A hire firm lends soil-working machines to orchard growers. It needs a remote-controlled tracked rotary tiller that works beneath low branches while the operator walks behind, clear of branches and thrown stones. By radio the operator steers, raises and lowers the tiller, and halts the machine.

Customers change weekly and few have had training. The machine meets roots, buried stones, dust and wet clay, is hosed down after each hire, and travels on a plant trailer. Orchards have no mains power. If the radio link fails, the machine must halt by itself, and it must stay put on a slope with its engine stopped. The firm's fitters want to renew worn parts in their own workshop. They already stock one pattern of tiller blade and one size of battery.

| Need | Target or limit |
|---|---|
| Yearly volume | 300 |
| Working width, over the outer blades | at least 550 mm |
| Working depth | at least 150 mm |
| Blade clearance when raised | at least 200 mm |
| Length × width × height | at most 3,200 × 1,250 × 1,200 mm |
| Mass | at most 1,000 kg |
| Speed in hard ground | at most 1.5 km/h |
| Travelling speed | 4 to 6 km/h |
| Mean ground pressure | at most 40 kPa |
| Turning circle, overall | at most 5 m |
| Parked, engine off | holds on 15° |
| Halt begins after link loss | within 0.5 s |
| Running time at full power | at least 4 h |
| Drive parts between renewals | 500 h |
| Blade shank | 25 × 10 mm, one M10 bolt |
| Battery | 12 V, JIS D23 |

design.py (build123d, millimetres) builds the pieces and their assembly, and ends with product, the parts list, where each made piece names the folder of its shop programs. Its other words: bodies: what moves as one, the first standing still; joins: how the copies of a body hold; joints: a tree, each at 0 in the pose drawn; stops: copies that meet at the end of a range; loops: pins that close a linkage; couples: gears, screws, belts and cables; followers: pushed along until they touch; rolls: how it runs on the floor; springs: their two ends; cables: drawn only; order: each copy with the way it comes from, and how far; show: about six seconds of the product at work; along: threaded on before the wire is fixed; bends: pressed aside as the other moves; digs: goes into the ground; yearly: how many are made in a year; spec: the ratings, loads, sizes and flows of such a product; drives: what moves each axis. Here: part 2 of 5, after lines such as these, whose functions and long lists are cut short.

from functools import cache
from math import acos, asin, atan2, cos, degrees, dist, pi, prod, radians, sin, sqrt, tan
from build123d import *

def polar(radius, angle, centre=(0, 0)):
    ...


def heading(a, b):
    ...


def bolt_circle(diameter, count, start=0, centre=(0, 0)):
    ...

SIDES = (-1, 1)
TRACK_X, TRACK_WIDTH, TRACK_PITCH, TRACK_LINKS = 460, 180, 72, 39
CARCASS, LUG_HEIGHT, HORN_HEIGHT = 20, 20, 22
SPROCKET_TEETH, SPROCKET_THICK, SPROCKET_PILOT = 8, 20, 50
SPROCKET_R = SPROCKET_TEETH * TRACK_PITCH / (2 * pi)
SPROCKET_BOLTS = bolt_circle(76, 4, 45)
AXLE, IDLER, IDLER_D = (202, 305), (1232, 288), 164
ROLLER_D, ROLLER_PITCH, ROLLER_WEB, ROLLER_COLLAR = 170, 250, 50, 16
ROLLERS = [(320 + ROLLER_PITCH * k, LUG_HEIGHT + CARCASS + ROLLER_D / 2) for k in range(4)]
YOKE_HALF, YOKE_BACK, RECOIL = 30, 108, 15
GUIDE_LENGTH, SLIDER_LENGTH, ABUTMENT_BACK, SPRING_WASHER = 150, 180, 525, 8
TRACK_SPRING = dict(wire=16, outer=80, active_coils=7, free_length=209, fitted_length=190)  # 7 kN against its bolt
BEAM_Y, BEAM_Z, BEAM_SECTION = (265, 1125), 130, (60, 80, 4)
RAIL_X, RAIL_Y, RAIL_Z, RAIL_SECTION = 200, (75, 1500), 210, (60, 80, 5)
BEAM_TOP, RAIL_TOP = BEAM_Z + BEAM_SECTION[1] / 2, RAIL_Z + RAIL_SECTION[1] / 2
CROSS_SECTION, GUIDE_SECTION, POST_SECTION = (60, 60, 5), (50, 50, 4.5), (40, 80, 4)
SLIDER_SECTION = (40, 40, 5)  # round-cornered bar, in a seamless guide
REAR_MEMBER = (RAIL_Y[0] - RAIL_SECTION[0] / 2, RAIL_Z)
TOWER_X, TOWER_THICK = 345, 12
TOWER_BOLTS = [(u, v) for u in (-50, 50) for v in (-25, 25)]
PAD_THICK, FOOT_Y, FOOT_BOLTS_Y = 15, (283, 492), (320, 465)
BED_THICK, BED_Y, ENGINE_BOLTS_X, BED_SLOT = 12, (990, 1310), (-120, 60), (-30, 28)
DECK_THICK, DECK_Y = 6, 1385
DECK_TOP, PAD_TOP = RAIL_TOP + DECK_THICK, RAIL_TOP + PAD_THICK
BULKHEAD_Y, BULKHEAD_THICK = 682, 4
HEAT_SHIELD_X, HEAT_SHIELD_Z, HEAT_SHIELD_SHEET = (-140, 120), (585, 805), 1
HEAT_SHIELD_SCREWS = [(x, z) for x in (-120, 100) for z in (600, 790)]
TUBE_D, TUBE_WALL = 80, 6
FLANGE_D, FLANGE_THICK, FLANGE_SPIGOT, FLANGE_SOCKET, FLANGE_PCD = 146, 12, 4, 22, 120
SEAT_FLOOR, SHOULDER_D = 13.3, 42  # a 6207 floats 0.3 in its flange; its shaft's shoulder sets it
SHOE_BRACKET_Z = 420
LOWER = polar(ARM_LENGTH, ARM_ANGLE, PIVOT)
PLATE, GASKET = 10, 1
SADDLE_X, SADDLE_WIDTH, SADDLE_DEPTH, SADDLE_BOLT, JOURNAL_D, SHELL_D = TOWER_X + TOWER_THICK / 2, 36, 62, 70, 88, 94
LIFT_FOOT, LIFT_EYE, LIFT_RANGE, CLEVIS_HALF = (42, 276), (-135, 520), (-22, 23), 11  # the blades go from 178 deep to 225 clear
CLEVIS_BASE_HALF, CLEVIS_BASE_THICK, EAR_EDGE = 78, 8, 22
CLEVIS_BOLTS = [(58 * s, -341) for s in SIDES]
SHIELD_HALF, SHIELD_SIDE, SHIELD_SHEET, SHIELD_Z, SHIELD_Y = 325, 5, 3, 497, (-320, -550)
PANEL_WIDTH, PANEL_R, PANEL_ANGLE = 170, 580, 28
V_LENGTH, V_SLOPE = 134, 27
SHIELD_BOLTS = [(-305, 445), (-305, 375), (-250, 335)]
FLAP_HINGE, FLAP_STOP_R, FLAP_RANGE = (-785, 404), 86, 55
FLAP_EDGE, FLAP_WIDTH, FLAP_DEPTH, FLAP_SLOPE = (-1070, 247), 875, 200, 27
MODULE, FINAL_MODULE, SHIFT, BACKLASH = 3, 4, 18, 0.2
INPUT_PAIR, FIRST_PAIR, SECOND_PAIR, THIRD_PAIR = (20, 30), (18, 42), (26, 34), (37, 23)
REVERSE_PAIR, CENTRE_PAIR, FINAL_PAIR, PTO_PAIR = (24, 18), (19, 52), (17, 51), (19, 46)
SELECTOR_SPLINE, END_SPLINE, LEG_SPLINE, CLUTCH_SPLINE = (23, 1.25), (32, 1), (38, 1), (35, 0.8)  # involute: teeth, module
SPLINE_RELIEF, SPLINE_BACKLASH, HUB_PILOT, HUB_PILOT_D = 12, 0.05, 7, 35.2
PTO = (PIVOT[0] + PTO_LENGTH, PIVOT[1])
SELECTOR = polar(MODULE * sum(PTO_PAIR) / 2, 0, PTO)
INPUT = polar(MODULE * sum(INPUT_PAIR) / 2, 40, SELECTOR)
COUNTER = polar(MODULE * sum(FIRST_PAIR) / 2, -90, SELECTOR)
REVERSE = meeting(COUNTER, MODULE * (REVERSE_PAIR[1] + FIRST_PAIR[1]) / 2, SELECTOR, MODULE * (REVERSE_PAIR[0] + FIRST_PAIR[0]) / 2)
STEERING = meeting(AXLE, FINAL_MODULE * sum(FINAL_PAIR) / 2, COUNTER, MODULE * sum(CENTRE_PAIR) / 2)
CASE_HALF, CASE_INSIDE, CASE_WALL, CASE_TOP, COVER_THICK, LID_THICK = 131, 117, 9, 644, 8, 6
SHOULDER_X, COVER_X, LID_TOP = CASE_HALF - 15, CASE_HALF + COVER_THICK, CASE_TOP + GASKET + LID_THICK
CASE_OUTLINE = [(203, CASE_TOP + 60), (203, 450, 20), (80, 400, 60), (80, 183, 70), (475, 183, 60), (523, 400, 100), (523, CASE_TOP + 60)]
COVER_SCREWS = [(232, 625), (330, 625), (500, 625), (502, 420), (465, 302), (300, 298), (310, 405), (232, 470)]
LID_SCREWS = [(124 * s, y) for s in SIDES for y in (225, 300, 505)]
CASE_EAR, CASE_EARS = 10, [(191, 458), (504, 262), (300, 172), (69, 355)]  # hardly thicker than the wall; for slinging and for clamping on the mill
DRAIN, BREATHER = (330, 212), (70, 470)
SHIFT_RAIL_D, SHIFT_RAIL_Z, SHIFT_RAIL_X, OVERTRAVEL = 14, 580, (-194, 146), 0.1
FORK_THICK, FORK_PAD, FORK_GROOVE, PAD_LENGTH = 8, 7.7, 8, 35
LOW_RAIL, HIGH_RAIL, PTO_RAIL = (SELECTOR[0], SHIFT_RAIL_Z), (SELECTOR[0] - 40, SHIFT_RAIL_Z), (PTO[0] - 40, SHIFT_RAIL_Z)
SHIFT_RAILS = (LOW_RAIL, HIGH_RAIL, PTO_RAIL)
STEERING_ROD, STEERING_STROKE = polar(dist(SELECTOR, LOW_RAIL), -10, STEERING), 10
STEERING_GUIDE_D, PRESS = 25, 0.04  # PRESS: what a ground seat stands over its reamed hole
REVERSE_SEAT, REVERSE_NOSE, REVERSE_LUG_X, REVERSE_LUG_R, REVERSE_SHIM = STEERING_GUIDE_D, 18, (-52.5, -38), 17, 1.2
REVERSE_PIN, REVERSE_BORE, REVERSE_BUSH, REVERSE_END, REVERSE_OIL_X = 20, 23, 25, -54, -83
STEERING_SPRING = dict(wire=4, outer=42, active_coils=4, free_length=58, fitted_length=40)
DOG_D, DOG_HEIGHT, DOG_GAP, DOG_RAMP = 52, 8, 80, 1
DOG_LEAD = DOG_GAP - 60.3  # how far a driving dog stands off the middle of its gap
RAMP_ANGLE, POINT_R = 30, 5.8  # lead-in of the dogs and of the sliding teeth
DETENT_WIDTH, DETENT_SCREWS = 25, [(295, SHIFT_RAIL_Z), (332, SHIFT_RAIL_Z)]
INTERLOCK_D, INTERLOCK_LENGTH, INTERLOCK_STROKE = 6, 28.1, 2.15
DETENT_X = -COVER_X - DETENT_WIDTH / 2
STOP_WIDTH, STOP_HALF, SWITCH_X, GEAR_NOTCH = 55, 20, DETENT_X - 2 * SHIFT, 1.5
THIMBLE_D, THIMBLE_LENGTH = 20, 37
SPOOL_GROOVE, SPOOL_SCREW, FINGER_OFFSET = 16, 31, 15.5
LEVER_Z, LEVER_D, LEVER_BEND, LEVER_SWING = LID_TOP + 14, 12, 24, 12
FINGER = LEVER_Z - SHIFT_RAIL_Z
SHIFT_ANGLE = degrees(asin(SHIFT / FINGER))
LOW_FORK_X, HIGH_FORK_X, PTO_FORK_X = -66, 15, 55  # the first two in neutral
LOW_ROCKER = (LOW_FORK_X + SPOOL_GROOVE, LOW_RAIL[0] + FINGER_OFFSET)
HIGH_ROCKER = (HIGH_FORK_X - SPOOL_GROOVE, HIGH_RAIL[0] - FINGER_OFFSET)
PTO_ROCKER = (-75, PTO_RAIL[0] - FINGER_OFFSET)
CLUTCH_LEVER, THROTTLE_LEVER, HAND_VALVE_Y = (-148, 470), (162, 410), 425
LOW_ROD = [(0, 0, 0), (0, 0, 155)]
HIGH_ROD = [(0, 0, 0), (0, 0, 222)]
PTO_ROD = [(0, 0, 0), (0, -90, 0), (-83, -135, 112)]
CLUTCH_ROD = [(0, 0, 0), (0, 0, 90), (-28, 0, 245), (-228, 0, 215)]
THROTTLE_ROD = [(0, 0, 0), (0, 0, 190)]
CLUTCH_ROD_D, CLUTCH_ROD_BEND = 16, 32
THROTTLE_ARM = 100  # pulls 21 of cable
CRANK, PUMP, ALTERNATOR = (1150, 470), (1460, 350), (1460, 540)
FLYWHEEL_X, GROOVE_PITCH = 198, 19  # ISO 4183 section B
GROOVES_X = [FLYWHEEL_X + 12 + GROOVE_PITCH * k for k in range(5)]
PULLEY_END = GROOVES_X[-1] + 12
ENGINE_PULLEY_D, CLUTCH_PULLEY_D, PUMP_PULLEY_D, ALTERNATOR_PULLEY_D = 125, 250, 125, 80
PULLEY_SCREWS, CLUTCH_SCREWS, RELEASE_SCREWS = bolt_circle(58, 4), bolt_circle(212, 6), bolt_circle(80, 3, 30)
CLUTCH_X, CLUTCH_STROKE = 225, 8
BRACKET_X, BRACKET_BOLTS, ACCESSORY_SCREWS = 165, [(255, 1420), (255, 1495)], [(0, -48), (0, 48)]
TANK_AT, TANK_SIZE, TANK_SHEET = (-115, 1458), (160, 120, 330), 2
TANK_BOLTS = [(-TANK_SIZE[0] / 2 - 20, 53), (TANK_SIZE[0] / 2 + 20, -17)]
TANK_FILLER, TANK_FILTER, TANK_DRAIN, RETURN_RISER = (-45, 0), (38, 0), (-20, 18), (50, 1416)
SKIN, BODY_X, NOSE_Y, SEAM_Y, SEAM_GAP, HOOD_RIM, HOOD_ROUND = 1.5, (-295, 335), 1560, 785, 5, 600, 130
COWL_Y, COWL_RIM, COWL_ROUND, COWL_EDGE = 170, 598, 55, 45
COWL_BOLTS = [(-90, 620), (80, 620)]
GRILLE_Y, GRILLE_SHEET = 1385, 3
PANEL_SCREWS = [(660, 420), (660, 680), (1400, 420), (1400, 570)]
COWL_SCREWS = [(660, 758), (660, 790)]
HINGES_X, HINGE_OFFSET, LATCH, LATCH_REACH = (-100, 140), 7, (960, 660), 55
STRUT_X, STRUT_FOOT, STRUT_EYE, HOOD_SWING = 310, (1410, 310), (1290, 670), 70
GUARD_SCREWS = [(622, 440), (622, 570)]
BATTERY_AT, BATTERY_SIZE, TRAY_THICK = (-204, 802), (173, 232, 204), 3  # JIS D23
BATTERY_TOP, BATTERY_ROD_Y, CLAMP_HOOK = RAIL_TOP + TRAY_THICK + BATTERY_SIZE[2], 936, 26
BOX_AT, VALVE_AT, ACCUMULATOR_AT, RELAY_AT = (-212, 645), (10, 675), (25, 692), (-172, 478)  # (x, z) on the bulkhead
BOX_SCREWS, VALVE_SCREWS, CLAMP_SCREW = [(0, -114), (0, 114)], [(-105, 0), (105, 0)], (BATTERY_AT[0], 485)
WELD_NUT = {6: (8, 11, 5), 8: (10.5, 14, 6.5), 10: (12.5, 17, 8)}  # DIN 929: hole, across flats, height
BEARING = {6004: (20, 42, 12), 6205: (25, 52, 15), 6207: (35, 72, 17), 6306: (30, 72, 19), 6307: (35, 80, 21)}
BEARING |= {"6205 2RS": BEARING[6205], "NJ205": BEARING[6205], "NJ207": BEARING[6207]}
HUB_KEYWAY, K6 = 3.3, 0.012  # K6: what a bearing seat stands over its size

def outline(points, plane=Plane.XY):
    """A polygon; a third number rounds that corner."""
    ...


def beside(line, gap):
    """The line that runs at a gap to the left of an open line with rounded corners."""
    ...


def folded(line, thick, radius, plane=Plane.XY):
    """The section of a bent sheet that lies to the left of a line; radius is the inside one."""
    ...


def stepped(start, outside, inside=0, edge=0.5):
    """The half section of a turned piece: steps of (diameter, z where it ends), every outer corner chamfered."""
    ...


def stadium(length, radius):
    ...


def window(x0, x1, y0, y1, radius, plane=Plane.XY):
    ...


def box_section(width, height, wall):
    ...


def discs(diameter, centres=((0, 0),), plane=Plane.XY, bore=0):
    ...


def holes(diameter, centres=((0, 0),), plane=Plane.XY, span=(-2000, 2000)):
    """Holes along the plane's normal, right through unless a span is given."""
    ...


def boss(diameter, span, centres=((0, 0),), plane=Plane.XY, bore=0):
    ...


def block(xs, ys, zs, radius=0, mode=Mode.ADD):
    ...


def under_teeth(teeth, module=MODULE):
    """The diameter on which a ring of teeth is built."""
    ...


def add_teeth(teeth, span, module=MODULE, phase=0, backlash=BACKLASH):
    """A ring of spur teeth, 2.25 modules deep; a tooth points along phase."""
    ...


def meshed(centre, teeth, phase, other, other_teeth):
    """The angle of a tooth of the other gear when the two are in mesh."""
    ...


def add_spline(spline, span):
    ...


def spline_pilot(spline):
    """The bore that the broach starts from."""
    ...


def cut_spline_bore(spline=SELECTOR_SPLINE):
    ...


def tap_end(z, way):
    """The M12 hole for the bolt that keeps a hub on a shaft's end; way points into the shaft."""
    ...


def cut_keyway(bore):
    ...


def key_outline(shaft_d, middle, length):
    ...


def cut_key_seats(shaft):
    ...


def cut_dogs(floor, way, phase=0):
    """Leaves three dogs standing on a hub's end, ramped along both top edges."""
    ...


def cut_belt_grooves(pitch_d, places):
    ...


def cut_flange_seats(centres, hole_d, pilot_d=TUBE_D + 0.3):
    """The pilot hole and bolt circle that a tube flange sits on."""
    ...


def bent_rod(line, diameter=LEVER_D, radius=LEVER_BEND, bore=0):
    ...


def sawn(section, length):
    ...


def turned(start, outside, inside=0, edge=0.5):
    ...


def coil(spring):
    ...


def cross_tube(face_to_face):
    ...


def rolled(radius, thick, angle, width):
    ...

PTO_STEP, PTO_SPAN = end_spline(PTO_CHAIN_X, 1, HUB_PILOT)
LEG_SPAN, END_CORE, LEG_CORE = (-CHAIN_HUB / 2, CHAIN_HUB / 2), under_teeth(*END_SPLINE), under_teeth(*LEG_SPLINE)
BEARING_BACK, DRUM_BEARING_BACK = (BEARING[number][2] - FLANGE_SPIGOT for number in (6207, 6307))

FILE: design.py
def make_shield_lug():
    with BuildPart() as lug:
        extrude(outline([(-170, 470, 45), (-325, 470, 15), (-325, 366, 15), (-245, 310, 15), (-170, 375, 45)]), PLATE)
        holes(TUBE_D + 0.4, [LOWER])
        holes(10, SHIELD_BOLTS)
    return lug.part


PANEL_CENTRE = (SHIELD_Y[1], SHIELD_Z - PANEL_R)
FLAP_BOLTS = [FLAP_HINGE, polar(FLAP_STOP_R, -90, FLAP_HINGE)]


def make_shield_side():
    tail = polar(PANEL_R, 90 + PANEL_ANGLE - 1.5, PANEL_CENTRE)
    with BuildPart() as side:
        with BuildSketch():
            with BuildLine():
                Polyline(tail, (tail[0], 250), (-560, 163), (-240, 170), (-195, 295), (-205, 400), (SHIELD_Y[0] + 25, SHIELD_Z - 25),
                         (SHIELD_Y[0] - 8, SHIELD_Z - 25), (SHIELD_Y[0] - 8, SHIELD_Z), (SHIELD_Y[1], SHIELD_Z))
                CenterArc(PANEL_CENTRE, PANEL_R, 90, PANEL_ANGLE - 1.5)
            make_face()
        extrude(amount=SHIELD_SIDE)
        extrude(window(LOWER[0] - 48, 0, LOWER[1] - 48, LOWER[1] + 60, 47), SHIELD_SIDE, mode=Mode.SUBTRACT)
        holes(11, SHIELD_BOLTS + FLAP_BOLTS)
    return side.part


def make_shield_top():
    line = [(SHIELD_Y[1], SHIELD_Z), (SHIELD_Y[0] - SHIELD_SHEET, SHIELD_Z), (SHIELD_Y[0] - SHIELD_SHEET, SHIELD_Z - 22)]
    with BuildPart() as top:
        extrude(folded(line, SHIELD_SHEET, 4), 2 * SHIELD_HALF)
        holes(12, [(y, SHIELD_HALF + x) for x, y in CLEVIS_BOLTS], Plane.XZ)
    return top.part


def make_curved_panel():
    return rolled(PANEL_R, SHIELD_SHEET, PANEL_ANGLE, PANEL_WIDTH)


def make_v_plate():
    """Parts the thrown soil behind the leg."""
    with BuildPart() as plate:
        extrude(folded([(-V_LENGTH, 0), (0, 0), polar(30, -V_SLOPE)], SHIELD_SHEET, 4, Plane.YZ), 88, both=True)
        extrude(outline([(-17, -V_LENGTH, 5), (17, -V_LENGTH, 5), (88, -14), (88, 40), (-88, 40), (-88, -14)]), 50, both=True, mode=Mode.INTERSECT)
    return plate.part


def make_deflector():
    with BuildPart() as deflector:
        extrude(folded([(-20, 0), (26, 0), polar(105, 58, (26, 0))], SHIELD_SHEET, 4, Plane.XZ), 70, both=True)
        holes(11, [(0, s * v) for s in SIDES for v in (56, 56 - FLAP_STOP_R)])
    return deflector.part


def on_flap(along, above):
    """A point by the flap's upper face, measured from the hinge."""
    edge = (FLAP_EDGE[0] - FLAP_HINGE[0], FLAP_EDGE[1] - FLAP_HINGE[1])
    return polar(above, 90 + FLAP_SLOPE, polar(along, 180 + FLAP_SLOPE, edge))


def make_flap_arm():
    with BuildPart() as arm:
        with BuildSketch():
            add(outline([(5, 30, 18), on_flap(0, -SHIELD_SHEET), on_flap(170, -SHIELD_SHEET), (*on_flap(170, -18), 4), (*on_flap(0, -45), 100),
                         (-45, -62, 12), (-18, -112, 12), (62, -104, 70), (104, -42, 14)]))
            SlotArc(Edge.make_circle(FLAP_STOP_R, start_angle=270, end_angle=270 + FLAP_RANGE), 16.3, mode=Mode.SUBTRACT)
        extrude(amount=8)
        holes(16.3)
    return arm.part


def make_flap_bush():
    return turned(0, [(16, 9.5), (26, 12.5)], 10.5)


def make_flap():
    return sawn(folded([on_flap(0, 0), on_flap(FLAP_DEPTH, 0), on_flap(FLAP_DEPTH, -22)], SHIELD_SHEET, 4), FLAP_WIDTH)


# ---------------------------------------------------------------- frame

def make_frame_rail():
    return sawn(box_section(*RAIL_SECTION), RAIL_Y[1] - RAIL_Y[0])


def make_cross_member():
    return sawn(box_section(*CROSS_SECTION), 2 * TRACK_X - BEAM_SECTION[0])


def make_rear_member():
    return sawn(box_section(*RAIL_SECTION), 2 * (TOWER_X - TOWER_THICK))


def make_track_beam():
    with BuildPart() as beam:
        extrude(box_section(*BEAM_SECTION), BEAM_Y[1] - BEAM_Y[0])
        holes(50, [(BEAM_Z - z, y - BEAM_Y[0]) for y, z in ROLLERS], Plane.YZ)
    return beam.part


def make_tower_pad():
    with BuildPart() as pad:
        extrude(window(-68, 68, -50, 50, 8), TOWER_THICK)
        holes(12, TOWER_BOLTS)
    return pad.part


def make_gearbox_pad():
    with BuildPart() as pad:
        block((-20, 20), (FOOT_BOLTS_Y[0] - 30, FOOT_BOLTS_Y[1] + 30), (0, PAD_THICK))
        holes(12, [(0, y) for y in FOOT_BOLTS_Y])
    return pad.part


def make_engine_bed():
    """The slots let the engine go 22 back to fit the belts, and 20 forward to take up their stretch."""
    with BuildPart() as bed:
        extrude(window(-RAIL_X - 15, RAIL_X + 15, -43, 43, 6), BED_THICK)
        for x in ENGINE_BOLTS_X:
            extrude(window(x - 8.5, x + 8.5, *BED_SLOT, 8), BED_THICK, mode=Mode.SUBTRACT)
    return bed.part


def make_shoe_bracket():
    """Stands on the right rail and carries the PTO chain's tensioner."""
    with BuildPart() as bracket:
        extrude(folded([(18, 0), (-36, 0), (-36, RAIL_TOP - SHOE_BRACKET_Z)], 8, 10, Plane.YZ.offset(-15)), 60)
        holes(WELD_NUT[10][0])
    return bracket.part


def make_lift_lug():
    foot = RAIL_TOP - LIFT_FOOT[1]
    with BuildPart() as lug:
        extrude(outline([(-EAR_EDGE, foot), (EAR_EDGE, foot), (EAR_EDGE, EAR_EDGE, EAR_EDGE - 1), (-EAR_EDGE, EAR_EDGE, EAR_EDGE - 1)]), PLATE)
        holes(20.3)
    return lug.part


TANK_NUTS = [(TANK_AT[0] + x, TANK_AT[1] + y) for x, y in TANK_BOLTS]


def make_front_deck():
    left, right = BODY_X[0] + SKIN, BODY_X[1] - SKIN
    with BuildPart() as deck:
        extrude(outline([(left, DECK_Y), (right, DECK_Y), (right, NOSE_Y, HOOD_ROUND - 4), (left, NOSE_Y, HOOD_ROUND - 4)]), DECK_THICK)
        holes(WELD_NUT[8][0], TANK_NUTS)
        holes(WELD_NUT[10][0], BRACKET_BOLTS)
        extrude(window(32, 140, DECK_Y + 10, PUMP[0] + 18, 12), DECK_THICK, mode=Mode.SUBTRACT)
    return deck.part


HINGE_SCREWS = [(-18, -22), (18, -22)]
HINGE_NUTS = [(x + u, HOOD_RIM + v) for x in HINGES_X for u, v in HINGE_SCREWS]


def make_grille():
    left, right = BODY_X[0] + SKIN, BODY_X[1] - SKIN
    with BuildPart() as grille:
        line = [(right, GRILLE_Y), (right, NOSE_Y), (left, NOSE_Y), (left, GRILLE_Y)]
        extrude(folded(line, GRILLE_SHEET, HOOD_ROUND - 5, Plane.XY.offset(DECK_TOP)), HOOD_RIM - 1 - DECK_TOP)
        for z in range(300, HOOD_RIM - 50, 30):
            extrude(window(-140, 180, z, z + 10, 4, Plane.XZ.offset(-NOSE_Y)), GRILLE_SHEET, mode=Mode.SUBTRACT)
        holes(WELD_NUT[6][0], PANEL_SCREWS[2:], Plane.YZ)
        holes(WELD_NUT[6][0], HINGE_NUTS, Plane.XZ)
        holes(8.5, [STRUT_FOOT], Plane.YZ, (0, 400))
    return grille.part


LOOM_HOLE, LOOM_HOLE_D, THROTTLE_STOP = (-250, 512), 32, (THROTTLE_LEVER[0], LEVER_Z + THROTTLE_ARM)
BOX_NUTS = [(BOX_AT[0] + u, BOX_AT[1] + v) for u, v in BOX_SCREWS]


def make_bulkhead():
    """Arches over the cylinder head and the belts; carries cowl, panels, valves and control box."""
    left, right, front = BODY_X[0] + SKIN, BODY_X[1] - SKIN, BULKHEAD_Y + BULKHEAD_THICK
    with BuildPart() as wall:
        extrude(folded([(right, 605), (right, front), (left, front), (left, 642)], BULKHEAD_THICK, 4), 1000)
        shape = [(-225, RAIL_TOP), (-150, RAIL_TOP), (-150, 580, 30), (140, 580, 30), (140, RAIL_TOP), (222, RAIL_TOP), (222, 670, 15), (306, 670, 15),
                 (306, 400), (400, 400), (400, 730), (320, 730), (320, 900, 70), (-280, 900, 85), (-280, 808), (-400, 808), (-400, 400), (-270, 400)]
        extrude(outline(shape, Plane.XZ), -1000, mode=Mode.INTERSECT)
        holes(WELD_NUT[6][0], PANEL_SCREWS[:2] + COWL_SCREWS + GUARD_SCREWS, Plane.YZ)
        holes(WELD_NUT[6][0], [*BOX_NUTS, RELAY_AT], Plane.XZ)
        holes(9, [(VALVE_AT[0] + u, VALVE_AT[1] + v) for u, v in VALVE_SCREWS], Plane.XZ)
        holes(WELD_NUT[8][0], [CLAMP_SCREW, *HEAT_SHIELD_SCREWS], Plane.XZ)
        holes(LOOM_HOLE_D, [LOOM_HOLE], Plane.XZ)
        holes(WELD_NUT[10][0], [THROTTLE_STOP], Plane.XZ)
    return wall.part


HEAT_SHIELD_Y = BULKHEAD_Y + BULKHEAD_THICK + WELD_NUT[8][2]


def make_heat_shield():
    """Bright sheet between silencer and bulkhead, with air on both sides."""
    (left, right), (low, high) = HEAT_SHIELD_X, HEAT_SHIELD_Z
    with BuildPart() as shield:
        line = [(left, HEAT_SHIELD_Y + 25), (left, HEAT_SHIELD_Y), (right, HEAT_SHIELD_Y), (right, HEAT_SHIELD_Y + 25)]
        extrude(folded(line, HEAT_SHIELD_SHEET, 1.5, Plane.XY.offset(low)), high - low)
        holes(9, HEAT_SHIELD_SCREWS, Plane.XZ)
    return shield.part


def make_battery_tray():
    half = BATTERY_SIZE[0] / 2 + TRAY_THICK + 0.5
    with BuildPart() as tray:
        extrude(folded([(-half, 25), (-half, 0), (half, 0), (half, 25)], TRAY_THICK, 3, Plane.XY.offset(-10)), BATTERY_SIZE[1] + 18)
        holes(WELD_NUT[8][0], plane=Plane.XZ)
    return tray.part


def make_battery_clamp():
    """Hooks over the battery's front edge. Set to its height in the slot, then drawn down by the nut on the rod."""
    rise, hook, reach = CLAMP_SCREW[1] - BATTERY_TOP, BATTERY_SIZE[1] + 0.7, BATTERY_ROD_Y - BULKHEAD_Y - BULKHEAD_THICK
    line = [(0, 18), (0, -rise), (hook, -rise), (hook, -rise - CLAMP_HOOK), (reach + 12, -rise - CLAMP_HOOK)]
    with BuildPart() as clamp:
        extrude(folded(line, 3, 3, Plane.YZ), 15, both=True)
        extrude(window(-4.5, 4.5, -9, 9, 4, Plane.XZ), -3, mode=Mode.SUBTRACT)
        holes(9, [(0, reach)])
    return clamp.part


def make_tower():
    """Ties the frame, the axle housing and the lift saddle together."""
    with BuildPart() as tower:
        extrude(outline([(-25, 160, 10), (120, 160, 30), (288, 240, 50), (288, 350, 50), (105, 575, 20), (SADDLE_DEPTH, 575), (SADDLE_DEPTH, 400, 30), (-25, 270, 30)]), TOWER_THICK)
        cut_flange_seats([AXLE], 11)
        holes(13.5, [(REAR_MEMBER[0] + u, REAR_MEMBER[1] + v) for u, v in TOWER_BOLTS])
    return tower.part


def make_saddle():
    with BuildPart() as saddle:
        extrude(outline([(0, -84), (42, -84, 5), (SADDLE_DEPTH, -64, 5), (SADDLE_DEPTH, 64, 5), (42, 84, 5), (0, 84)]), SADDLE_WIDTH / 2, both=True)
        holes(SHELL_D)
        holes(12, [(s * SADDLE_BOLT, 0) for s in SIDES], Plane.YZ, (0, 24))
        holes(10.2, [(s * SADDLE_BOLT, 0) for s in SIDES], Plane.YZ, (0, 30))
    return saddle.part


def make_saddle_cap():
    with BuildPart() as cap:
        with BuildSketch() as plan:
            Circle(55)
            split(bisect_by=Plane.YZ)
            add(outline([(0, -84), (16, -84, 5), (16, 84, 5), (0, 84)]))
            fillet([v for v in plan.vertices() if abs(v.X - 16) < 0.01 and abs(v.Y) < 60], 8)
        extrude(amount=SADDLE_WIDTH / 2, both=True)
        holes(SHELL_D)
        holes(13, [(s * SADDLE_BOLT, 0) for s in SIDES], Plane.YZ)
        holes(6, plane=Plane.YZ)
    return cap.part


# ---------------------------------------------------------------- running gear

def make_roller_hub():
    """Its seats are bored after welding; the outer rings float 0.4 between them."""
    return turned(-36, [(49.8, 36)], [(42, 0.2 - ROLLER_COLLAR), (36, ROLLER_COLLAR - 0.2), (42, 36)])


def make_roller_axle():
    """Each nut clamps a wheel and an inner ring against the collar."""
    seat, relief, end = ROLLER_WEB - 3, ROLLER_WEB + 1, ROLLER_WEB + 22
    return turned(-end, [(16, -relief), (13, -seat), (20 + K6, -ROLLER_COLLAR), (26, ROLLER_COLLAR), (20 + K6, seat), (13, relief), (16, end)], edge=1)


def make_roller_wheel():
    """Dished; its nose runs in the mud seal and bears on the bearing's inner ring."""
    with BuildPart() as wheel:
        revolve(stepped(28, [(26, 38), (ROLLER_D, 80)], 20), Axis.Z)
        revolve(outline([(0, ROLLER_WEB), (ROLLER_D / 2 - 14, ROLLER_WEB), (ROLLER_D / 2 - 7, 80), (0, 80)], Plane.XZ), Axis.Z, mode=Mode.SUBTRACT)
    return wheel.part


def make_idler():
    return turned(-26, [(64, -12), (IDLER_D, 12), (64, 26)], [(42, -13.8), (36, 13.8), (42, 26)], 1)


def make_idler_axle():
    return turned(0.3 - YOKE_HALF, [(20, -14), (26, 14), (20, YOKE_HALF - 0.3)], 12.5)


def make_idler_spacer():
    return turned(26, [(26, YOKE_HALF)], 20.1, 0.3)


def make_idler_yoke():
    half = YOKE_HALF + 8
    with BuildPart() as yoke:
        extrude(folded([(25, half), (-YOKE_BACK, half), (-YOKE_BACK, -half), (25, -half)], 8, 10, Plane.XZ), 25, both=True)
        holes(12.5)
    return yoke.part


def make_idler_slider():
    with BuildPart() as slider:
        with BuildSketch():
            RectangleRounded(*SLIDER_SECTION)
        extrude(amount=SLIDER_LENGTH)
        holes(16, span=(0, 44))
        holes(14, span=(0, 50))
    return slider.part


def make_idler_guide():
    return sawn(box_section(*GUIDE_SECTION), GUIDE_LENGTH)


def make_guide_post():
    return sawn(box_section(*POST_SECTION), IDLER[1] - GUIDE_SECTION[1] / 2 - BEAM_TOP)


def make_spring_abutment():
    with BuildPart() as plate:
        extrude(outline([(-26, BEAM_TOP - IDLER[1]), (26, BEAM_TOP - IDLER[1]), (42, 42, 10), (-42, 42, 10)]), 12)
        holes(17)
    return plate.part


def make_abutment_gusset():
    return sawn(outline([(0, 0), (0, 95), (-10, 95), (-140, 10), (-140, 0)]), PLATE)


def make_spring_washer():
    return turned(-SPRING_WASHER, [(78, 0), (47, 8)], 16.5)


def make_track_sprocket():
    """Its rim carries the track's steel cores; the teeth enter the windows between them."""
    rim = SPROCKET_R - CARCASS / 2
    with BuildPart() as sprocket:
        with BuildSketch():
            Circle(rim)
            with PolarLocations(0, SPROCKET_TEETH):
                add(outline([(rim - 6, -17), (rim + 19, -7, 5), (rim + 19, 7, 5), (rim - 6, 17)]))
        extrude(amount=SPROCKET_THICK / 2, both=True)
        holes(SPROCKET_PILOT)
        holes(11, SPROCKET_BOLTS)
    return sprocket.part


DRUM_FACE, AXLE_END, AXLE_SPACER = TRACK_X - SPROCKET_THICK / 2, TRACK_X + SPROCKET_THICK / 2, 44
FINAL_X, FINAL_STEP, BRAKE_STEP = 47, 100, 409
AXLE_SPANS = [(FINAL_X, FINAL_STEP - SPLINE_RELIEF), (BRAKE_STEP + SPLINE_RELIEF, AXLE_END - 1)]
AXLE_CLIP = (CASE_HALF - FLANGE_SPIGOT - 1.6, CASE_HALF - FLANGE_SPIGOT)


def make_brake_drum():
    floor = TOWER_X + FLANGE_SPIGOT + AXLE_SPACER
    with BuildPart() as drum:
        revolve(stepped(367, [(148, floor + 10), (98, DRUM_FACE), (SPROCKET_PILOT - 0.1, AXLE_END)],
                        [(130, floor), (HUB_PILOT_D, BRAKE_STEP + 1), (spline_pilot(END_SPLINE), AXLE_END)]), Axis.Z)
        cut_spline_bore(END_SPLINE)
        holes(10, SPROCKET_BOLTS, span=(DRUM_FACE - 24, DRUM_FACE))
        holes(8.5, SPROCKET_BOLTS, span=(DRUM_FACE - 29, DRUM_FACE))
    return drum.part


def make_half_axle():
    """Both inner rings stand against its shoulders: one behind a circlip, one clamped by the end bolt."""
    with BuildPart() as axle:
        revolve(stepped(30, [(24.8, FINAL_X), (END_CORE, FINAL_STEP), (35 + K6, AXLE_CLIP[0]), (33, AXLE_CLIP[1]), (35 + K6, CASE_HALF + BEARING_BACK),
                             (SHOULDER_D, TOWER_X - BEARING_BACK), (35 + K6, BRAKE_STEP), (END_CORE, AXLE_SPANS[1][1])], edge=0.6), Axis.Z)
        tap_end(AXLE_SPANS[1][1], -1)
        for span in AXLE_SPANS:
            add_spline(END_SPLINE, span)
    return axle.part


def make_distance_sleeve():
    """Rides on the tips of both half axles and keeps the final wheels on their splines."""
    return turned(0.3 - FINAL_X, [(38, FINAL_X - 0.3)], 25)


def make_axle_tube():
    return cross_tube(TOWER_X - CASE_HALF)


def make_axle_spacer():
    return turned(0, [(44, AXLE_SPACER)], 35.1)


def make_axle_washer():
    return sawn(discs(48, bore=13), 5)


# ---------------------------------------------------------------- gearbox

CASE_BORES = {-1: [(52, c) for c in (INPUT, SELECTOR, COUNTER, STEERING, PTO)] + [(TUBE_D + 0.05, AXLE)],
              1: [(52, c) for c in (SELECTOR, COUNTER, STEERING)] + [(72, INPUT), (72, PTO), (TUBE_D + 0.05, AXLE)]}


def case_outside(half):
    """The boot, drafted both ways from the parting at x = 0."""
    with BuildPart() as boot:
        for side in SIDES:
            loft([outline(CASE_OUTLINE, Plane.YZ), outline(beside(CASE_OUTLINE, half * tan(radians(1.1))), Plane.YZ.offset(side * half))], ruled=True)
            extrude(discs(32, CASE_EARS, Plane.YZ), side * CASE_EAR / 2, taper=3)
    return boot.part


def case_room():
    """The core; its notch casts the lug that carries the reverse pin's nose."""
    y, z = REVERSE
    lug = window(y - REVERSE_LUG_R, 600, z - REVERSE_LUG_R, z + REVERSE_LUG_R, REVERSE_LUG_R - 1, Plane.YZ.offset(REVERSE_LUG_X[0]))
    with BuildPart() as room:
        extrude(outline(beside(CASE_OUTLINE, CASE_WALL + 1), Plane.YZ), CASE_INSIDE, both=True)
        fillet([e for e in room.faces().filter_by(Axis.X).edges() if e.center().Z < CASE_TOP], 5)
        extrude(lug, REVERSE_LUG_X[1] - REVERSE_LUG_X[0], mode=Mode.SUBTRACT)
    return room.part


def make_gear_case():
    outside, room = case_outside(CASE_HALF), case_room()
    with BuildPart() as case:
        add(outside)
        add(room, mode=Mode.SUBTRACT)
        split(bisect_by=Plane.XY.offset(CASE_TOP), keep=Keep.BOTTOM)
        for side in SIDES:
            for diameter, centre in CASE_BORES[side]:
                holes(diameter, [centre], Plane.YZ, sorted((0, side * 200)))
        holes(SHIFT_RAIL_D, SHIFT_RAILS, Plane.YZ)
        holes(STEERING_GUIDE_D, [STEERING_ROD], Plane.YZ)
        holes(REVERSE_SEAT, [REVERSE], Plane.YZ, (-200, -100))
        holes(REVERSE_NOSE, [REVERSE], Plane.YZ, (-100, 0))
        holes(16, [DRAIN], Plane.YZ, (-200, 0))
        holes(10, bolt_circle(FLANGE_PCD, 6, 0, AXLE), Plane.YZ)
        holes(8, COVER_SCREWS, Plane.YZ)
        holes(8, DETENT_SCREWS, Plane.YZ, (-200, 0))
        holes(7, CASE_EARS, Plane.YZ)
        holes(6, LID_SCREWS, span=(CASE_TOP - 13, CASE_TOP))
        holes(5, LID_SCREWS, span=(CASE_TOP - 15, CASE_TOP))
    return case.part


RELIEF_D, RELIEF_DEPTH, RELIEFS = 45, 1.5, {side: [centre for d, centre in CASE_BORES[side] if d == BEARING[6205][1]] for side in SIDES}
RELIEFS[-1].append(REVERSE)


def cover_blank(side):
    """Closes the bearing bores, relieved over the inner rings."""
    shape = [*((y, PAD_TOP) for y in FOOT_Y), (FOOT_Y[1], 295), (520, 400, 40), (520, 641, 10), (215, 641, 10), (215, 460, 20), (FOOT_Y[0], 392, 20)]
    extrude(outline(shape, Plane.YZ.offset(side * CASE_HALF)), side * COVER_THICK)
    holes(RELIEF_D, RELIEFS[side], Plane.YZ, sorted((0, side * (CASE_HALF + RELIEF_DEPTH))))
    holes(9, COVER_SCREWS, Plane.YZ)
    holes(24, [STEERING_ROD], Plane.YZ)


def make_cover_foot():
    with BuildPart() as foot:
        edge = RAIL_X + 25
        extrude(outline([(COVER_X, FOOT_Y[0]), (edge, FOOT_Y[0], 12), (edge, FOOT_Y[1], 12), (COVER_X, FOOT_Y[1])]), COVER_THICK / 2, both=True)
        holes(13.5, [(RAIL_X, y) for y in FOOT_BOLTS_Y])
    return foot.part


def make_left_cover():
    with BuildPart() as cover:
        cover_blank(-1)
        holes(SHIFT_RAIL_D + 1, SHIFT_RAILS, Plane.YZ)
        holes(9, DETENT_SCREWS, Plane.YZ)
    return cover.part


def make_right_cover():
    with BuildPart() as cover:
        cover_blank(1)
        holes(THIMBLE_D + 0.2, SHIFT_RAILS, Plane.YZ)
        holes(50, [INPUT, PTO], Plane.YZ)
        holes(6, [(INPUT[0] + u, INPUT[1] + v) for u, v in RELEASE_SCREWS], Plane.YZ)
    return cover.part


def make_rail_thimble():
    """Seals a shift rail's right end, and stops it in gear."""
    with BuildPart() as thimble:
        boss(THIMBLE_D, (0, THIMBLE_LENGTH))
        holes(SHIFT_RAIL_D + 1, span=(0, SHIFT_RAIL_X[1] + SHIFT + OVERTRAVEL - CASE_HALF))
    return thimble.part


def make_gearbox_lid():
    """Carries the levers; its rear apron is the dark panel under the cowl."""
    back = COWL_Y + SKIN
    with BuildPart() as lid:
        extrude(folded([(530, LID_TOP), (back, LID_TOP), (back, 480)], LID_THICK, 8, Plane.YZ), 300, both=True)
        plan = [(-250, 100), (125, 100), (125, 200), (135, 210), (135, 350), (182, 370), (182, 528, 10), (-175, 528, 10), (-175, 290), (-250, 225)]
        extrude(outline(plan), 1000, mode=Mode.INTERSECT)
        for x, y in (LOW_ROCKER, HIGH_ROCKER, PTO_ROCKER):
            extrude(window(x - 18, x + 18, y - 5.5, y + 5.5, 1), 1000, mode=Mode.SUBTRACT)
        holes(7, LID_SCREWS)
        holes(20, [BREATHER])
        holes(WELD_NUT[8][0], COWL_BOLTS, Plane.XZ)
    return lid.part


def make_lid_gasket():
    """Spans the whole opening and hugs the three rockers, which keeps the oil's splash from their gates."""
    lean = (LEVER_Z - CASE_TOP) * tan(radians(SHIFT_ANGLE))
    with BuildPart() as gasket:
        extrude(window(-CASE_HALF, CASE_HALF, CASE_OUTLINE[0][0], CASE_OUTLINE[-1][0], 4), GASKET)
        for x, y in (LOW_ROCKER, (HIGH_ROCKER[0] - lean, HIGH_ROCKER[1]), PTO_ROCKER):
            extrude(window(x - 10.2, x + 10.2, y - PLATE / 2, y + PLATE / 2, 0.2), GASKET, mode=Mode.SUBTRACT)
        holes(7, LID_SCREWS)
        holes(21, [BREATHER])
    return gasket.part


def journalled(diameter):
    """A shaft between two 6205 bearings."""
    return [(25 + K6, -SHOULDER_X), (diameter, SHOULDER_X), (25 + K6, CASE_HALF)]


INPUT_END, CLUTCH_SPAN = CLUTCH_X + 40, (CLUTCH_X - 25, CLUTCH_X + 5)


def make_input_shaft():
    with BuildPart() as shaft:
        revolve(stepped(-CASE_HALF, [(25 + K6, -SHOULDER_X), (29.5, 64), (30 + K6, CLUTCH_SPAN[0] - SPLINE_RELIEF),
                                     (under_teeth(*CLUTCH_SPLINE), CLUTCH_SPAN[1]), (25 + K6, INPUT_END)]), Axis.Z)
        cut_key_seats("input")
        add_spline(CLUTCH_SPLINE, CLUTCH_SPAN)
        holes(10, span=(INPUT_END - 22, INPUT_END))
        holes(8.5, span=(INPUT_END - 27, INPUT_END))
    return shaft.part


SELECTOR_CLIP = (66.4, 68)


def make_selector_shaft():
    with BuildPart() as shaft:
        revolve(stepped(-CASE_HALF, journalled(under_teeth(*SELECTOR_SPLINE))), Axis.Z)
        add_spline(SELECTOR_SPLINE, (-SHOULDER_X, SHOULDER_X))
        extrude(discs(40, plane=Plane.XY.offset(SELECTOR_CLIP[0]), bore=28.6), SELECTOR_CLIP[1] - SELECTOR_CLIP[0], mode=Mode.SUBTRACT)
    return shaft.part


def make_countershaft():
    with BuildPart() as shaft:
        revolve(stepped(-CASE_HALF, journalled(29.98)), Axis.Z)
        cut_key_seats("counter")
    return shaft.part


def make_steering_shaft():
    """The centre wheel is pressed only over its own width, up to the shoulder."""
    return turned(-CASE_HALF, [(25 + K6, -11), (26 + PRESS, 11), (30, SHOULDER_X), (25 + K6, CASE_HALF)])


def make_steering_sleeve():
    """The left pinion's journal."""
    return turned(-SHOULDER_X, [(30, -11)], 25.03)


PTO_FEATHER = (29.8, 80)


def make_pto_shaft():
    with BuildPart() as shaft:
        revolve(stepped(-CASE_HALF, [(25 + K6, -SHOULDER_X), (29.94, 108), (42, CASE_HALF - 17), (35 + K6, PTO_STEP), (END_CORE, PTO_SPAN[1])]), Axis.Z)
        tap_end(PTO_SPAN[1], -1)
        add_spline(END_SPLINE, PTO_SPAN)
        extrude(key_outline(30, *PTO_FEATHER), 10, mode=Mode.SUBTRACT)
    return shaft.part


def make_reverse_pin():
    """Goes in from outside, through the wall into the lug; the left cover traps its head."""
    return turned(0.1 - CASE_HALF - RELIEF_DEPTH, [(31, -CASE_HALF), (REVERSE_SEAT + PRESS, -SHOULDER_X - 0.2), (REVERSE_PIN - 0.06, REVERSE_LUG_X[0] - REVERSE_SHIM),
                                                   (REVERSE_NOSE - 0.02, REVERSE_LUG_X[1])])


# Each gear is drawn at its x in the box, the sliders in neutral: (teeth, span, module, phase)
DOWN_TURN = -90

REVERSE_TURN = meshed(COUNTER, FIRST_PAIR[1], DOWN_TURN + 180 / FIRST_PAIR[1], REVERSE, REVERSE_PAIR[1])
STEERING_TURN = meshed(COUNTER, CENTRE_PAIR[0], DOWN_TURN, STEERING, CENTRE_PAIR[1])
AXLE_TURN = meshed(STEERING, FINAL_PAIR[0], STEERING_TURN, AXLE, FINAL_PAIR[1])
INPUT_TURN = meshed(SELECTOR, INPUT_PAIR[1], DOWN_TURN, INPUT, INPUT_PAIR[0]) % (360 / INPUT_PAIR[0]) + 180
TEETH = {
    "input_pinion": [(INPUT_PAIR[0], (68, 86), MODULE, 0)],
    "input_wheel": [(INPUT_PAIR[1], (68, 86), MODULE, 0)],
    "pto_pinion": [(PTO_PAIR[0], (86, 115), MODULE, 0)],
    "pto_wheel": [(PTO_PAIR[1], (87, 115), MODULE, 0)],
    "low_slider": [(FIRST_PAIR[0], (-88, -72), MODULE, 0)],
    "high_slider": [(SECOND_PAIR[0], (-17, -1), MODULE, 0), (THIRD_PAIR[0], (31, 47), MODULE, 0)],
    "first_wheel": [(FIRST_PAIR[1], (-106, -90), MODULE, 180 / FIRST_PAIR[1])],
    "second_wheel": [(SECOND_PAIR[1], (-35, -19), MODULE, 180 / SECOND_PAIR[1])],
    "third_wheel": [(THIRD_PAIR[1], (49, 65), MODULE, 0)],
    "centre_pinion": [(CENTRE_PAIR[0], (-12, 12), MODULE, 0)],
    "centre_wheel": [(CENTRE_PAIR[1], (-11, 11), MODULE, 0)],
    "steering_pinion": [(FINAL_PAIR[0], (37, 73), FINAL_MODULE, 0)],
    "final_wheel": [(FINAL_PAIR[1], (FINAL_X, 72), FINAL_MODULE, 0)],
    "reverse_idler": [(REVERSE_PAIR[1], (-106, -90), MODULE, 0),
                      (REVERSE_PAIR[0], (-70, REVERSE_END), MODULE, (meshed(SELECTOR, FIRST_PAIR[0], DOWN_TURN, REVERSE, REVERSE_PAIR[0]) - REVERSE_TURN) % 15)]}
POINTED = {  # tooth ends that enter a mesh: ring, end, and how far outside the pitch circle the cutter is sunk
    "low_slider": [(0, -1, 0.5), (0, 1, 2.3)], "high_slider": [(0, -1, 0.5), (1, 1, 0.5)], "first_wheel": [(0, 1, 0.5)],
    "second_wheel": [(0, 1, 0.5)], "third_wheel": [(0, -1, 0.5)], "reverse_idler": [(1, -1, 0.5)]}
POINT_DEPTH = POINT_R * tan(radians(RAMP_ANGLE))


def pointed_ends(gear):
    """(z, the way it faces, the middles of the tooth gaps) of each pointed end."""
    for index, way, outside in POINTED.get(gear, ()):
        teeth, span, module, phase = TEETH[gear][index]
        yield span[way > 0], way, bolt_circle(module * teeth + 2 * outside, teeth, phase + 180 / teeth)


def rim(gear, index=0):
    """The step of a blank that takes a ring of teeth."""
    teeth, span, module, _ = TEETH[gear][index]
    return under_teeth(teeth, module), span[1]


def toothed(gear):
    for ring in TEETH[gear]:
        add_teeth(*ring)
    for z, way, gaps in pointed_ends(gear):
        with Locations(*(Plane((*gap, z - way * POINT_DEPTH), x_dir=gap, z_dir=(0, 0, way)) for gap in gaps)):
            Cone(0, 1.03 * POINT_R, 1.03 * POINT_DEPTH, align=(Align.CENTER, Align.CENTER, Align.MIN), mode=Mode.SUBTRACT)


def fork_groove(x, collar_d, groove_d):
    return (collar_d, x - FORK_GROOVE / 2), (groove_d, x + FORK_GROOVE / 2)


SPLINE_PILOT, PINION_SCREW_X = spline_pilot(SELECTOR_SPLINE), 102


def make_input_pinion():
    with BuildPart() as gear:
        revolve(stepped(68, [rim("input_pinion"), (48, 110), (40, CASE_HALF - BEARING[6306][2])], 30), Axis.Z)
        cut_keyway(30)
        holes(8, [(0, PINION_SCREW_X)], Plane.XZ, (0, 30))
        toothed("input_pinion")
    return gear.part


def make_input_wheel():
    with BuildPart() as gear:
        revolve(stepped(68, [rim("input_wheel")], SPLINE_PILOT), Axis.Z)
        cut_spline_bore()
        toothed("input_wheel")
    return gear.part


def make_pto_pinion():
    with BuildPart() as gear:
        revolve(stepped(86, [rim("pto_pinion"), (36, SHOULDER_X)], SPLINE_PILOT), Axis.Z)
        cut_spline_bore()
        toothed("pto_pinion")
    return gear.part


def make_pto_wheel():
    """Runs loose until the dog sleeve takes it."""
    with BuildPart() as gear:
        revolve(stepped(70, [(DOG_D, 87), rim("pto_wheel")], [(38, 78), (30, 107.8), (78, 115)]), Axis.Z)
        cut_dogs(78, -1, -DOG_LEAD)
        toothed("pto_wheel")
    return gear.part


def make_thrust_ring():
    """Keeps the loose PTO wheel between the feather key and the shaft's collar."""
    return turned(70, [(37, 77.8)], 30)


def make_dog_sleeve():
    with BuildPart() as sleeve:
        revolve(stepped(0, [(48, 44), *fork_groove(PTO_FORK_X, 60, 46), (60, 66), (DOG_D, 77.5)], [(30, 69.5), (38, 77.5)]), Axis.Z)
        cut_keyway(30)
        cut_dogs(69.5, 1)
    return sleeve.part


def make_low_slider():
    with BuildPart() as gear:
        revolve(stepped(-88, [rim("low_slider"), *fork_groove(LOW_FORK_X, 46, 38), (46, -57)], SPLINE_PILOT), Axis.Z)
        cut_spline_bore()
        toothed("low_slider")
    return gear.part


def make_high_slider():
    with BuildPart() as gear:
        revolve(stepped(-17, [rim("high_slider"), *fork_groove(HIGH_FORK_X, 62, 46), (62, 31), rim("high_slider", 1)], SPLINE_PILOT), Axis.Z)
        cut_spline_bore()
        toothed("high_slider")
    return gear.part


def make_first_wheel():
    with BuildPart() as gear:
        revolve(stepped(-SHOULDER_X, [(42, -106), rim("first_wheel"), (48, -72)], 30), Axis.Z)
        cut_keyway(30)
        toothed("first_wheel")
    return gear.part


def make_second_wheel():
    with BuildPart() as gear:
        revolve(stepped(-35, [rim("second_wheel"), (44, -12)], 30), Axis.Z)
        cut_keyway(30)
        toothed("second_wheel")
    return gear.part


def make_third_wheel():
    with BuildPart() as gear:
        revolve(stepped(49, [rim("third_wheel"), (44, 79)], 30), Axis.Z)
        cut_keyway(30)
        toothed("third_wheel")
    return gear.part


def make_centre_pinion():
    with BuildPart() as gear:
        revolve(stepped(-12, [rim("centre_pinion")], 30), Axis.Z)
        cut_keyway(30)
        toothed("centre_pinion")
    return gear.part


def make_counter_spacer():
    with BuildPart() as spacer:
        revolve(stepped(0, [(42, 37)], 30.1), Axis.Z)
        cut_keyway(30)
    return spacer.part


def make_reverse_idler():
    """Splash oil runs in between its two bushes."""
    with BuildPart() as gear:
        revolve(stepped(-SHOULDER_X, [(34, -106), rim("reverse_idler"), (40, -70), rim("reverse_idler", 1)], REVERSE_BORE), Axis.Z)
        toothed("reverse_idler")
        holes(4, [(0, REVERSE_OIL_X)], Plane.YZ, (0, 30))
    return gear.part


def make_centre_wheel():
    with BuildPart() as gear:
        revolve(stepped(-19, [(DOG_D, -11), rim("centre_wheel"), (DOG_D, 19)], [(33, -11), (26, 11), (33, 19)]), Axis.Z)
        for side in SIDES:
            cut_dogs(side * 11, side, 60 + DOG_LEAD)
        toothed("centre_wheel")
    return gear.part


STEERING_FORK_X = 30


def make_steering_pinion():
    with BuildPart() as gear:
        revolve(stepped(11, [*fork_groove(STEERING_FORK_X, DOG_D, 38), (DOG_D, 37), rim("steering_pinion")], [(33, 19), (30.06, 73)]), Axis.Z)
        cut_dogs(19, -1)
        toothed("steering_pinion")
    return gear.part


def make_final_wheel():
    with BuildPart() as gear:
        revolve(stepped(FINAL_X, [rim("final_wheel"), (60, CASE_INSIDE - 3)], [(spline_pilot(END_SPLINE), FINAL_STEP), (HUB_PILOT_D, CASE_INSIDE - 3)]), Axis.Z)
        cut_spline_bore(END_SPLINE)
        toothed("final_wheel")
    return gear.part


def make_steering_spring():
    return coil(STEERING_SPRING)


def make_track_spring():
    return coil(TRACK_SPRING)


def make_spring_seat():
    return sawn(discs(44, bore=30.3), 3)


def fork(reach, groove_d, root=17):
    """From its rail at the origin to the groove at reach along +x; it is welded to its spool, and the two are case-hardened as one."""
    throat, half = groove_d / 2 + 0.5, groove_d / 2 + 7
    with BuildPart() as plate:
        extrude(outline([(-19, -root, 15), (reach - 40, -root, 20), (reach - 20, -half, 15), (reach + 3, -half, 6),
                         (reach + 3, half, 6), (reach - 20, half, 15), (reach - 40, root, 20), (-19, root, 15)]), FORK_THICK / 2, both=True)
        extrude(stadium(50, throat).moved(Pos(reach, 0)), FORK_THICK, both=True, mode=Mode.SUBTRACT)
        for side in SIDES:
            block((reach - PAD_LENGTH, reach + 10), (-50, 50), sorted((side * FORK_PAD / 2, side * FORK_THICK)), mode=Mode.SUBTRACT)
        holes(20.2)
    return plate.part


def make_short_fork():
    return fork(dist(SELECTOR, LOW_RAIL), 38)


def make_long_fork():
    return fork(dist(SELECTOR, HIGH_RAIL), 46)


def make_steering_fork():
    return fork(dist(STEERING, STEERING_ROD), 38, 23)


def make_fork_spool():
    """The fork's hub; a rocker's finger works in its groove."""
    with BuildPart() as spool:
        revolve(stepped(-7, [(20, FORK_THICK / 2), (38, SPOOL_GROOVE - 7.2), (20, SPOOL_GROOVE + 7.2), (38, 39)], SHIFT_RAIL_D), Axis.Z)
        holes(8, [(0, SPOOL_SCREW)], Plane.YZ, (0, 30))
    return spool.part


def make_shift_rail():
    """The neutral notch is the deeper one: only there does the interlock pin free the other rail, and the land at the left end press the neutral switch."""
    radius, seat, land = SHIFT_RAIL_D / 2 - 0.03, 1.25, 5
    notches = [(DETENT_X - 0.4, DETENT_X + 0.4, 2.35), (DETENT_X + SHIFT - seat, DETENT_X + SHIFT + seat, GEAR_NOTCH),
               (SWITCH_X + land, DETENT_X - SHIFT + seat, GEAR_NOTCH), (SHIFT_RAIL_X[0], SWITCH_X - land, GEAR_NOTCH)]
    with BuildPart() as rail:
        revolve(stepped(SHIFT_RAIL_X[0], [(2 * radius, SHIFT_RAIL_X[1])]), Axis.Z)
        for start, end, depth in notches:
            notch = [(radius + 1, start - depth - 1), (radius - depth, start), (radius - depth, end), (radius + 1, end + depth + 1)]
            revolve(outline(notch, Plane.XZ), Axis.Z, mode=Mode.SUBTRACT)
    return rail.part


def make_interlock_pin():
    radius, tip, end = INTERLOCK_D / 2 - 0.1, 0.6, INTERLOCK_LENGTH / 2
    cone = end - radius + tip
    with BuildPart() as pin:
        revolve(outline([(0, -end), (tip, -end), (radius, -cone), (radius, cone), (tip, end), (0, end)], Plane.XZ), Axis.Z)
    return pin.part


def make_steering_guide():
    """Takes the fork's tilting moment off the steering cylinder."""
    return turned(82, [(STEERING_GUIDE_D - 0.5, CASE_INSIDE - 2), (STEERING_GUIDE_D + PRESS, CASE_HALF)], SHIFT_RAIL_D)


def make_steering_rod():
    """Screws into the steering cylinder's piston and pulls the fork by a nut."""
    length = COVER_X - 6 - (STEERING_FORK_X - 7)
    return turned(-9.5, [(10, 0), (7.6, 3), (SHIFT_RAIL_D - 0.06, length), (6.2, length + 3), (8, length + 15)])


def make_detent_block():
    with BuildPart() as bar:
        block((PTO_RAIL[0] - 18, LOW_RAIL[0] + 18), (SHIFT_RAIL_Z - 15, SHIFT_RAIL_Z + 25), (0, DETENT_WIDTH))
        holes(SHIFT_RAIL_D + 0.5, SHIFT_RAILS)
        holes(9, DETENT_SCREWS)
        holes(INTERLOCK_D, [(SHIFT_RAIL_Z, DETENT_WIDTH / 2)], Plane.YZ, (HIGH_RAIL[0], 500))
        holes(10, [(y, DETENT_WIDTH / 2) for y, _ in SHIFT_RAILS], Plane.XZ, (-SHIFT_RAIL_Z - 30, -SHIFT_RAIL_Z))
    return bar.part


def make_stop_block():
    """Seals the rails' left ends, stops them in gear or with the PTO out, and carries the neutral switches."""
    with BuildPart() as bar:
        block((PTO_RAIL[0] - 18, LOW_RAIL[0] + 18), (SHIFT_RAIL_Z - STOP_HALF, SHIFT_RAIL_Z + STOP_HALF), (-STOP_WIDTH, 0))
        for rail, travel in zip(SHIFT_RAILS, (SHIFT, SHIFT, 0)):
            holes(SHIFT_RAIL_D + 0.5, [rail], span=(SHIFT_RAIL_X[0] + COVER_X + DETENT_WIDTH - travel - OVERTRAVEL, 0))
        holes(9, DETENT_SCREWS)
        holes(12, [(y, SWITCH_X + COVER_X + DETENT_WIDTH) for y, _ in SHIFT_RAILS], Plane.XZ, (-SHIFT_RAIL_Z, STOP_HALF - SHIFT_RAIL_Z))
    return bar.part


ROCKER_TOP, LEVER_PLATE_TOP, THROTTLE_PLATE_TOP, SOCKET_LENGTH = 38, 48, THROTTLE_ARM + 13, 24


def make_shift_rocker():
    with BuildPart() as rocker:
        extrude(outline([(-3.5, -FINGER), (3.5, -FINGER), (3.5, 18 - FINGER, 20), (13, 0, 20), (11, ROCKER_TOP, 2),
                         (-11, ROCKER_TOP, 2), (-13, 0, 20), (-3.5, 18 - FINGER, 20)]), PLATE / 2, both=True)
        boss(14, (-PLATE / 2, PLATE / 2), [(0, -FINGER)])
        holes(10.2)
    return rocker.part


def lever_plate(top):
    drop, swing = LEVER_Z - LID_TOP, radians(LEVER_SWING)
    with BuildPart() as plate:
        extrude(outline([(-25, (25 * sin(swing) - drop) / cos(swing)), (25, -drop), (25, 0), (14, 14), (14, top, 3),
                         (-14, top, 3), (-14, 14), (-25, 0)]), PLATE / 2, both=True)
        holes(10.2)
    return plate.part


def make_lever_plate():
    return lever_plate(LEVER_PLATE_TOP)


def make_throttle_plate():
    with BuildPart() as plate:
        add(lever_plate(THROTTLE_PLATE_TOP))
        holes(6, [(4, THROTTLE_ARM)])
    return plate.part


def lever_lug(thick):
    with BuildPart() as lug:
        extrude(outline([(-18, LID_TOP - LEVER_Z), (18, LID_TOP - LEVER_Z), (12, 13, 10), (-12, 13, 10)]), thick)
        holes(10.2)
    return lug.part


def make_lever_lug():
    return lever_lug(6)


def make_throttle_lug():
    return lever_lug(PLATE)


HAND_VALVE_RISE = 32


def make_valve_lug():
    with BuildPart() as lug:
        foot = LID_TOP - LEVER_Z - HAND_VALVE_RISE
        extrude(outline([(-22, foot), (22, foot), (22, 22, 15), (-22, 22, 15)]), COVER_THICK)
        holes(24)
    return lug.part


def lever_socket(rod_d):
    """Takes a cranked lever once the cowl is on."""
    with BuildPart() as socket:
        revolve(stepped(0, [(24, SOCKET_LENGTH)], rod_d + 0.2), Axis.Z)
        holes(6.2, [(0, SOCKET_LENGTH / 2)], Plane.YZ, (-20, 0))
    return socket.part


def make_lever_socket():
    return lever_socket(LEVER_D)


def make_clutch_socket():
    return lever_socket(CLUTCH_ROD_D)


def make_low_lever():
    return bent_rod(LOW_ROD)


def make_high_lever():
    return bent_rod(HIGH_ROD)


def make_pto_lever():
    with BuildPart() as lever:
        add(bent_rod(PTO_ROD))
        holes(6, [(-SOCKET_LENGTH / 2, 0)], Plane.YZ, (-10, 10))
    return lever.part


def make_clutch_lever():
    with BuildPart() as lever:
        add(bent_rod(CLUTCH_ROD, CLUTCH_ROD_D, CLUTCH_ROD_BEND))
        holes(6, [(0, SOCKET_LENGTH / 2)], Plane.YZ, (-10, 10))
    return lever.part


def make_throttle_lever():
    return bent_rod(THROTTLE_ROD)


# ---------------------------------------------------------------- belt drive, hydraulics and board

def make_engine_pulley():
    with BuildPart() as pulley:
        revolve(stepped(FLYWHEEL_X, [(ENGINE_PULLEY_D + 7, PULLEY_END)], [(30, FLYWHEEL_X + 15), (84, PULLEY_END)]), Axis.Z)
        cut_belt_grooves(ENGINE_PULLEY_D, GROOVES_X)
        holes(11, PULLEY_SCREWS)
    return pulley.part


def make_clutch_pulley():
    """Its inner face is the clutch's friction face."""
    with BuildPart() as pulley:
        bores = [(52, CLUTCH_X + 20), (46, CLUTCH_X + 25), (52, INPUT_END), (205, PULLEY_END)]
        revolve(stepped(CLUTCH_X, [(CLUTCH_PULLEY_D + 7, PULLEY_END)], bores), Axis.Z)
        cut_belt_grooves(CLUTCH_PULLEY_D, GROOVES_X[2:])
        holes(8, CLUTCH_SCREWS, span=(CLUTCH_X, CLUTCH_X + 14))
        holes(6.8, CLUTCH_SCREWS, span=(CLUTCH_X, CLUTCH_X + 18))
    return pulley.part


def make_pulley_washer():
    return sawn(discs(33, bore=11), 5)


def make_pulley_spacer():
    """Between the inner rings, so that the end bolt doesn't clamp through the balls."""
    return turned(0, [(32, 5)], 25.1)


def make_accessory_bracket():
    """The slots tension the pump's and the alternator's belts."""
    with BuildPart() as bracket:
        extrude(folded([(BRACKET_X, ALTERNATOR[1] + 70), (BRACKET_X, DECK_TOP), (BRACKET_X + 108, DECK_TOP)], 8, 10, Plane.XZ.offset(60 - PUMP[0])), -125)
        for y, z in (PUMP, ALTERNATOR):
            extrude(window(y - 90, y + 35, z - 11, z + 11, 10, Plane.YZ), 300, mode=Mode.SUBTRACT)
            for _, v in ACCESSORY_SCREWS:
                extrude(window(y - 13, y + 29, z + v - 4.5, z + v + 4.5, 4, Plane.YZ), 300, mode=Mode.SUBTRACT)
        holes(11, BRACKET_BOLTS)
    return bracket.part


SUCTION_PORT = (PUMP[0] - TANK_AT[1], PUMP[1] - DECK_TOP)
FILTER_AT = (TANK_AT[0] + TANK_FILTER[0], TANK_AT[1] + TANK_FILTER[1])
FILTER_TURN, FILTER_PCD, FILTER_INLET = heading(FILTER_AT, RETURN_RISER), 88, (50, 22)  # inlet: reach, height
FILTER_SCREWS = bolt_circle(FILTER_PCD, 2, FILTER_TURN + 90, TANK_FILTER)


def make_tank_shell():
    """Top, back and floor of the oil tank; the floor runs out into two feet."""
    half, deep, top = TANK_SIZE[0] / 2, TANK_SIZE[1] / 2, TANK_SIZE[2] + TANK_SHEET
    with BuildPart() as shell:
        extrude(folded([(deep + 4, top), (-deep, top), (-deep, 0), (deep + 4, 0)], TANK_SHEET, 2, Plane.YZ), half + 4, both=True)
        extrude(window(-half - 35, half + 35, 14 - deep, deep + 4, 6), TANK_SHEET)
        holes(9, TANK_BOLTS)
        for diameter, centres in ((30, [TANK_FILLER]), (60, [TANK_FILTER]), (WELD_NUT[6][0], FILTER_SCREWS)):
            holes(diameter, centres, span=(top / 2, top))
    return shell.part


def make_tank_trough():
    """Front and ends of the oil tank."""
    half, deep = TANK_SIZE[0] / 2, TANK_SIZE[1] / 2
    line = [(half, TANK_SHEET - deep), (half, deep), (-half, deep), (-half, TANK_SHEET - deep)]
    with BuildPart() as trough:
        extrude(folded(line, TANK_SHEET, 2, Plane.XY.offset(TANK_SHEET)), TANK_SIZE[2] - TANK_SHEET)
        fillet(trough.edges().filter_by(Axis.X).group_by(Axis.Y)[0], 2.2)
        holes(16, [SUCTION_PORT], Plane.YZ, (0, 200))
        holes(20, [TANK_DRAIN], Plane.YZ, (-200, 0))
    return trough.part
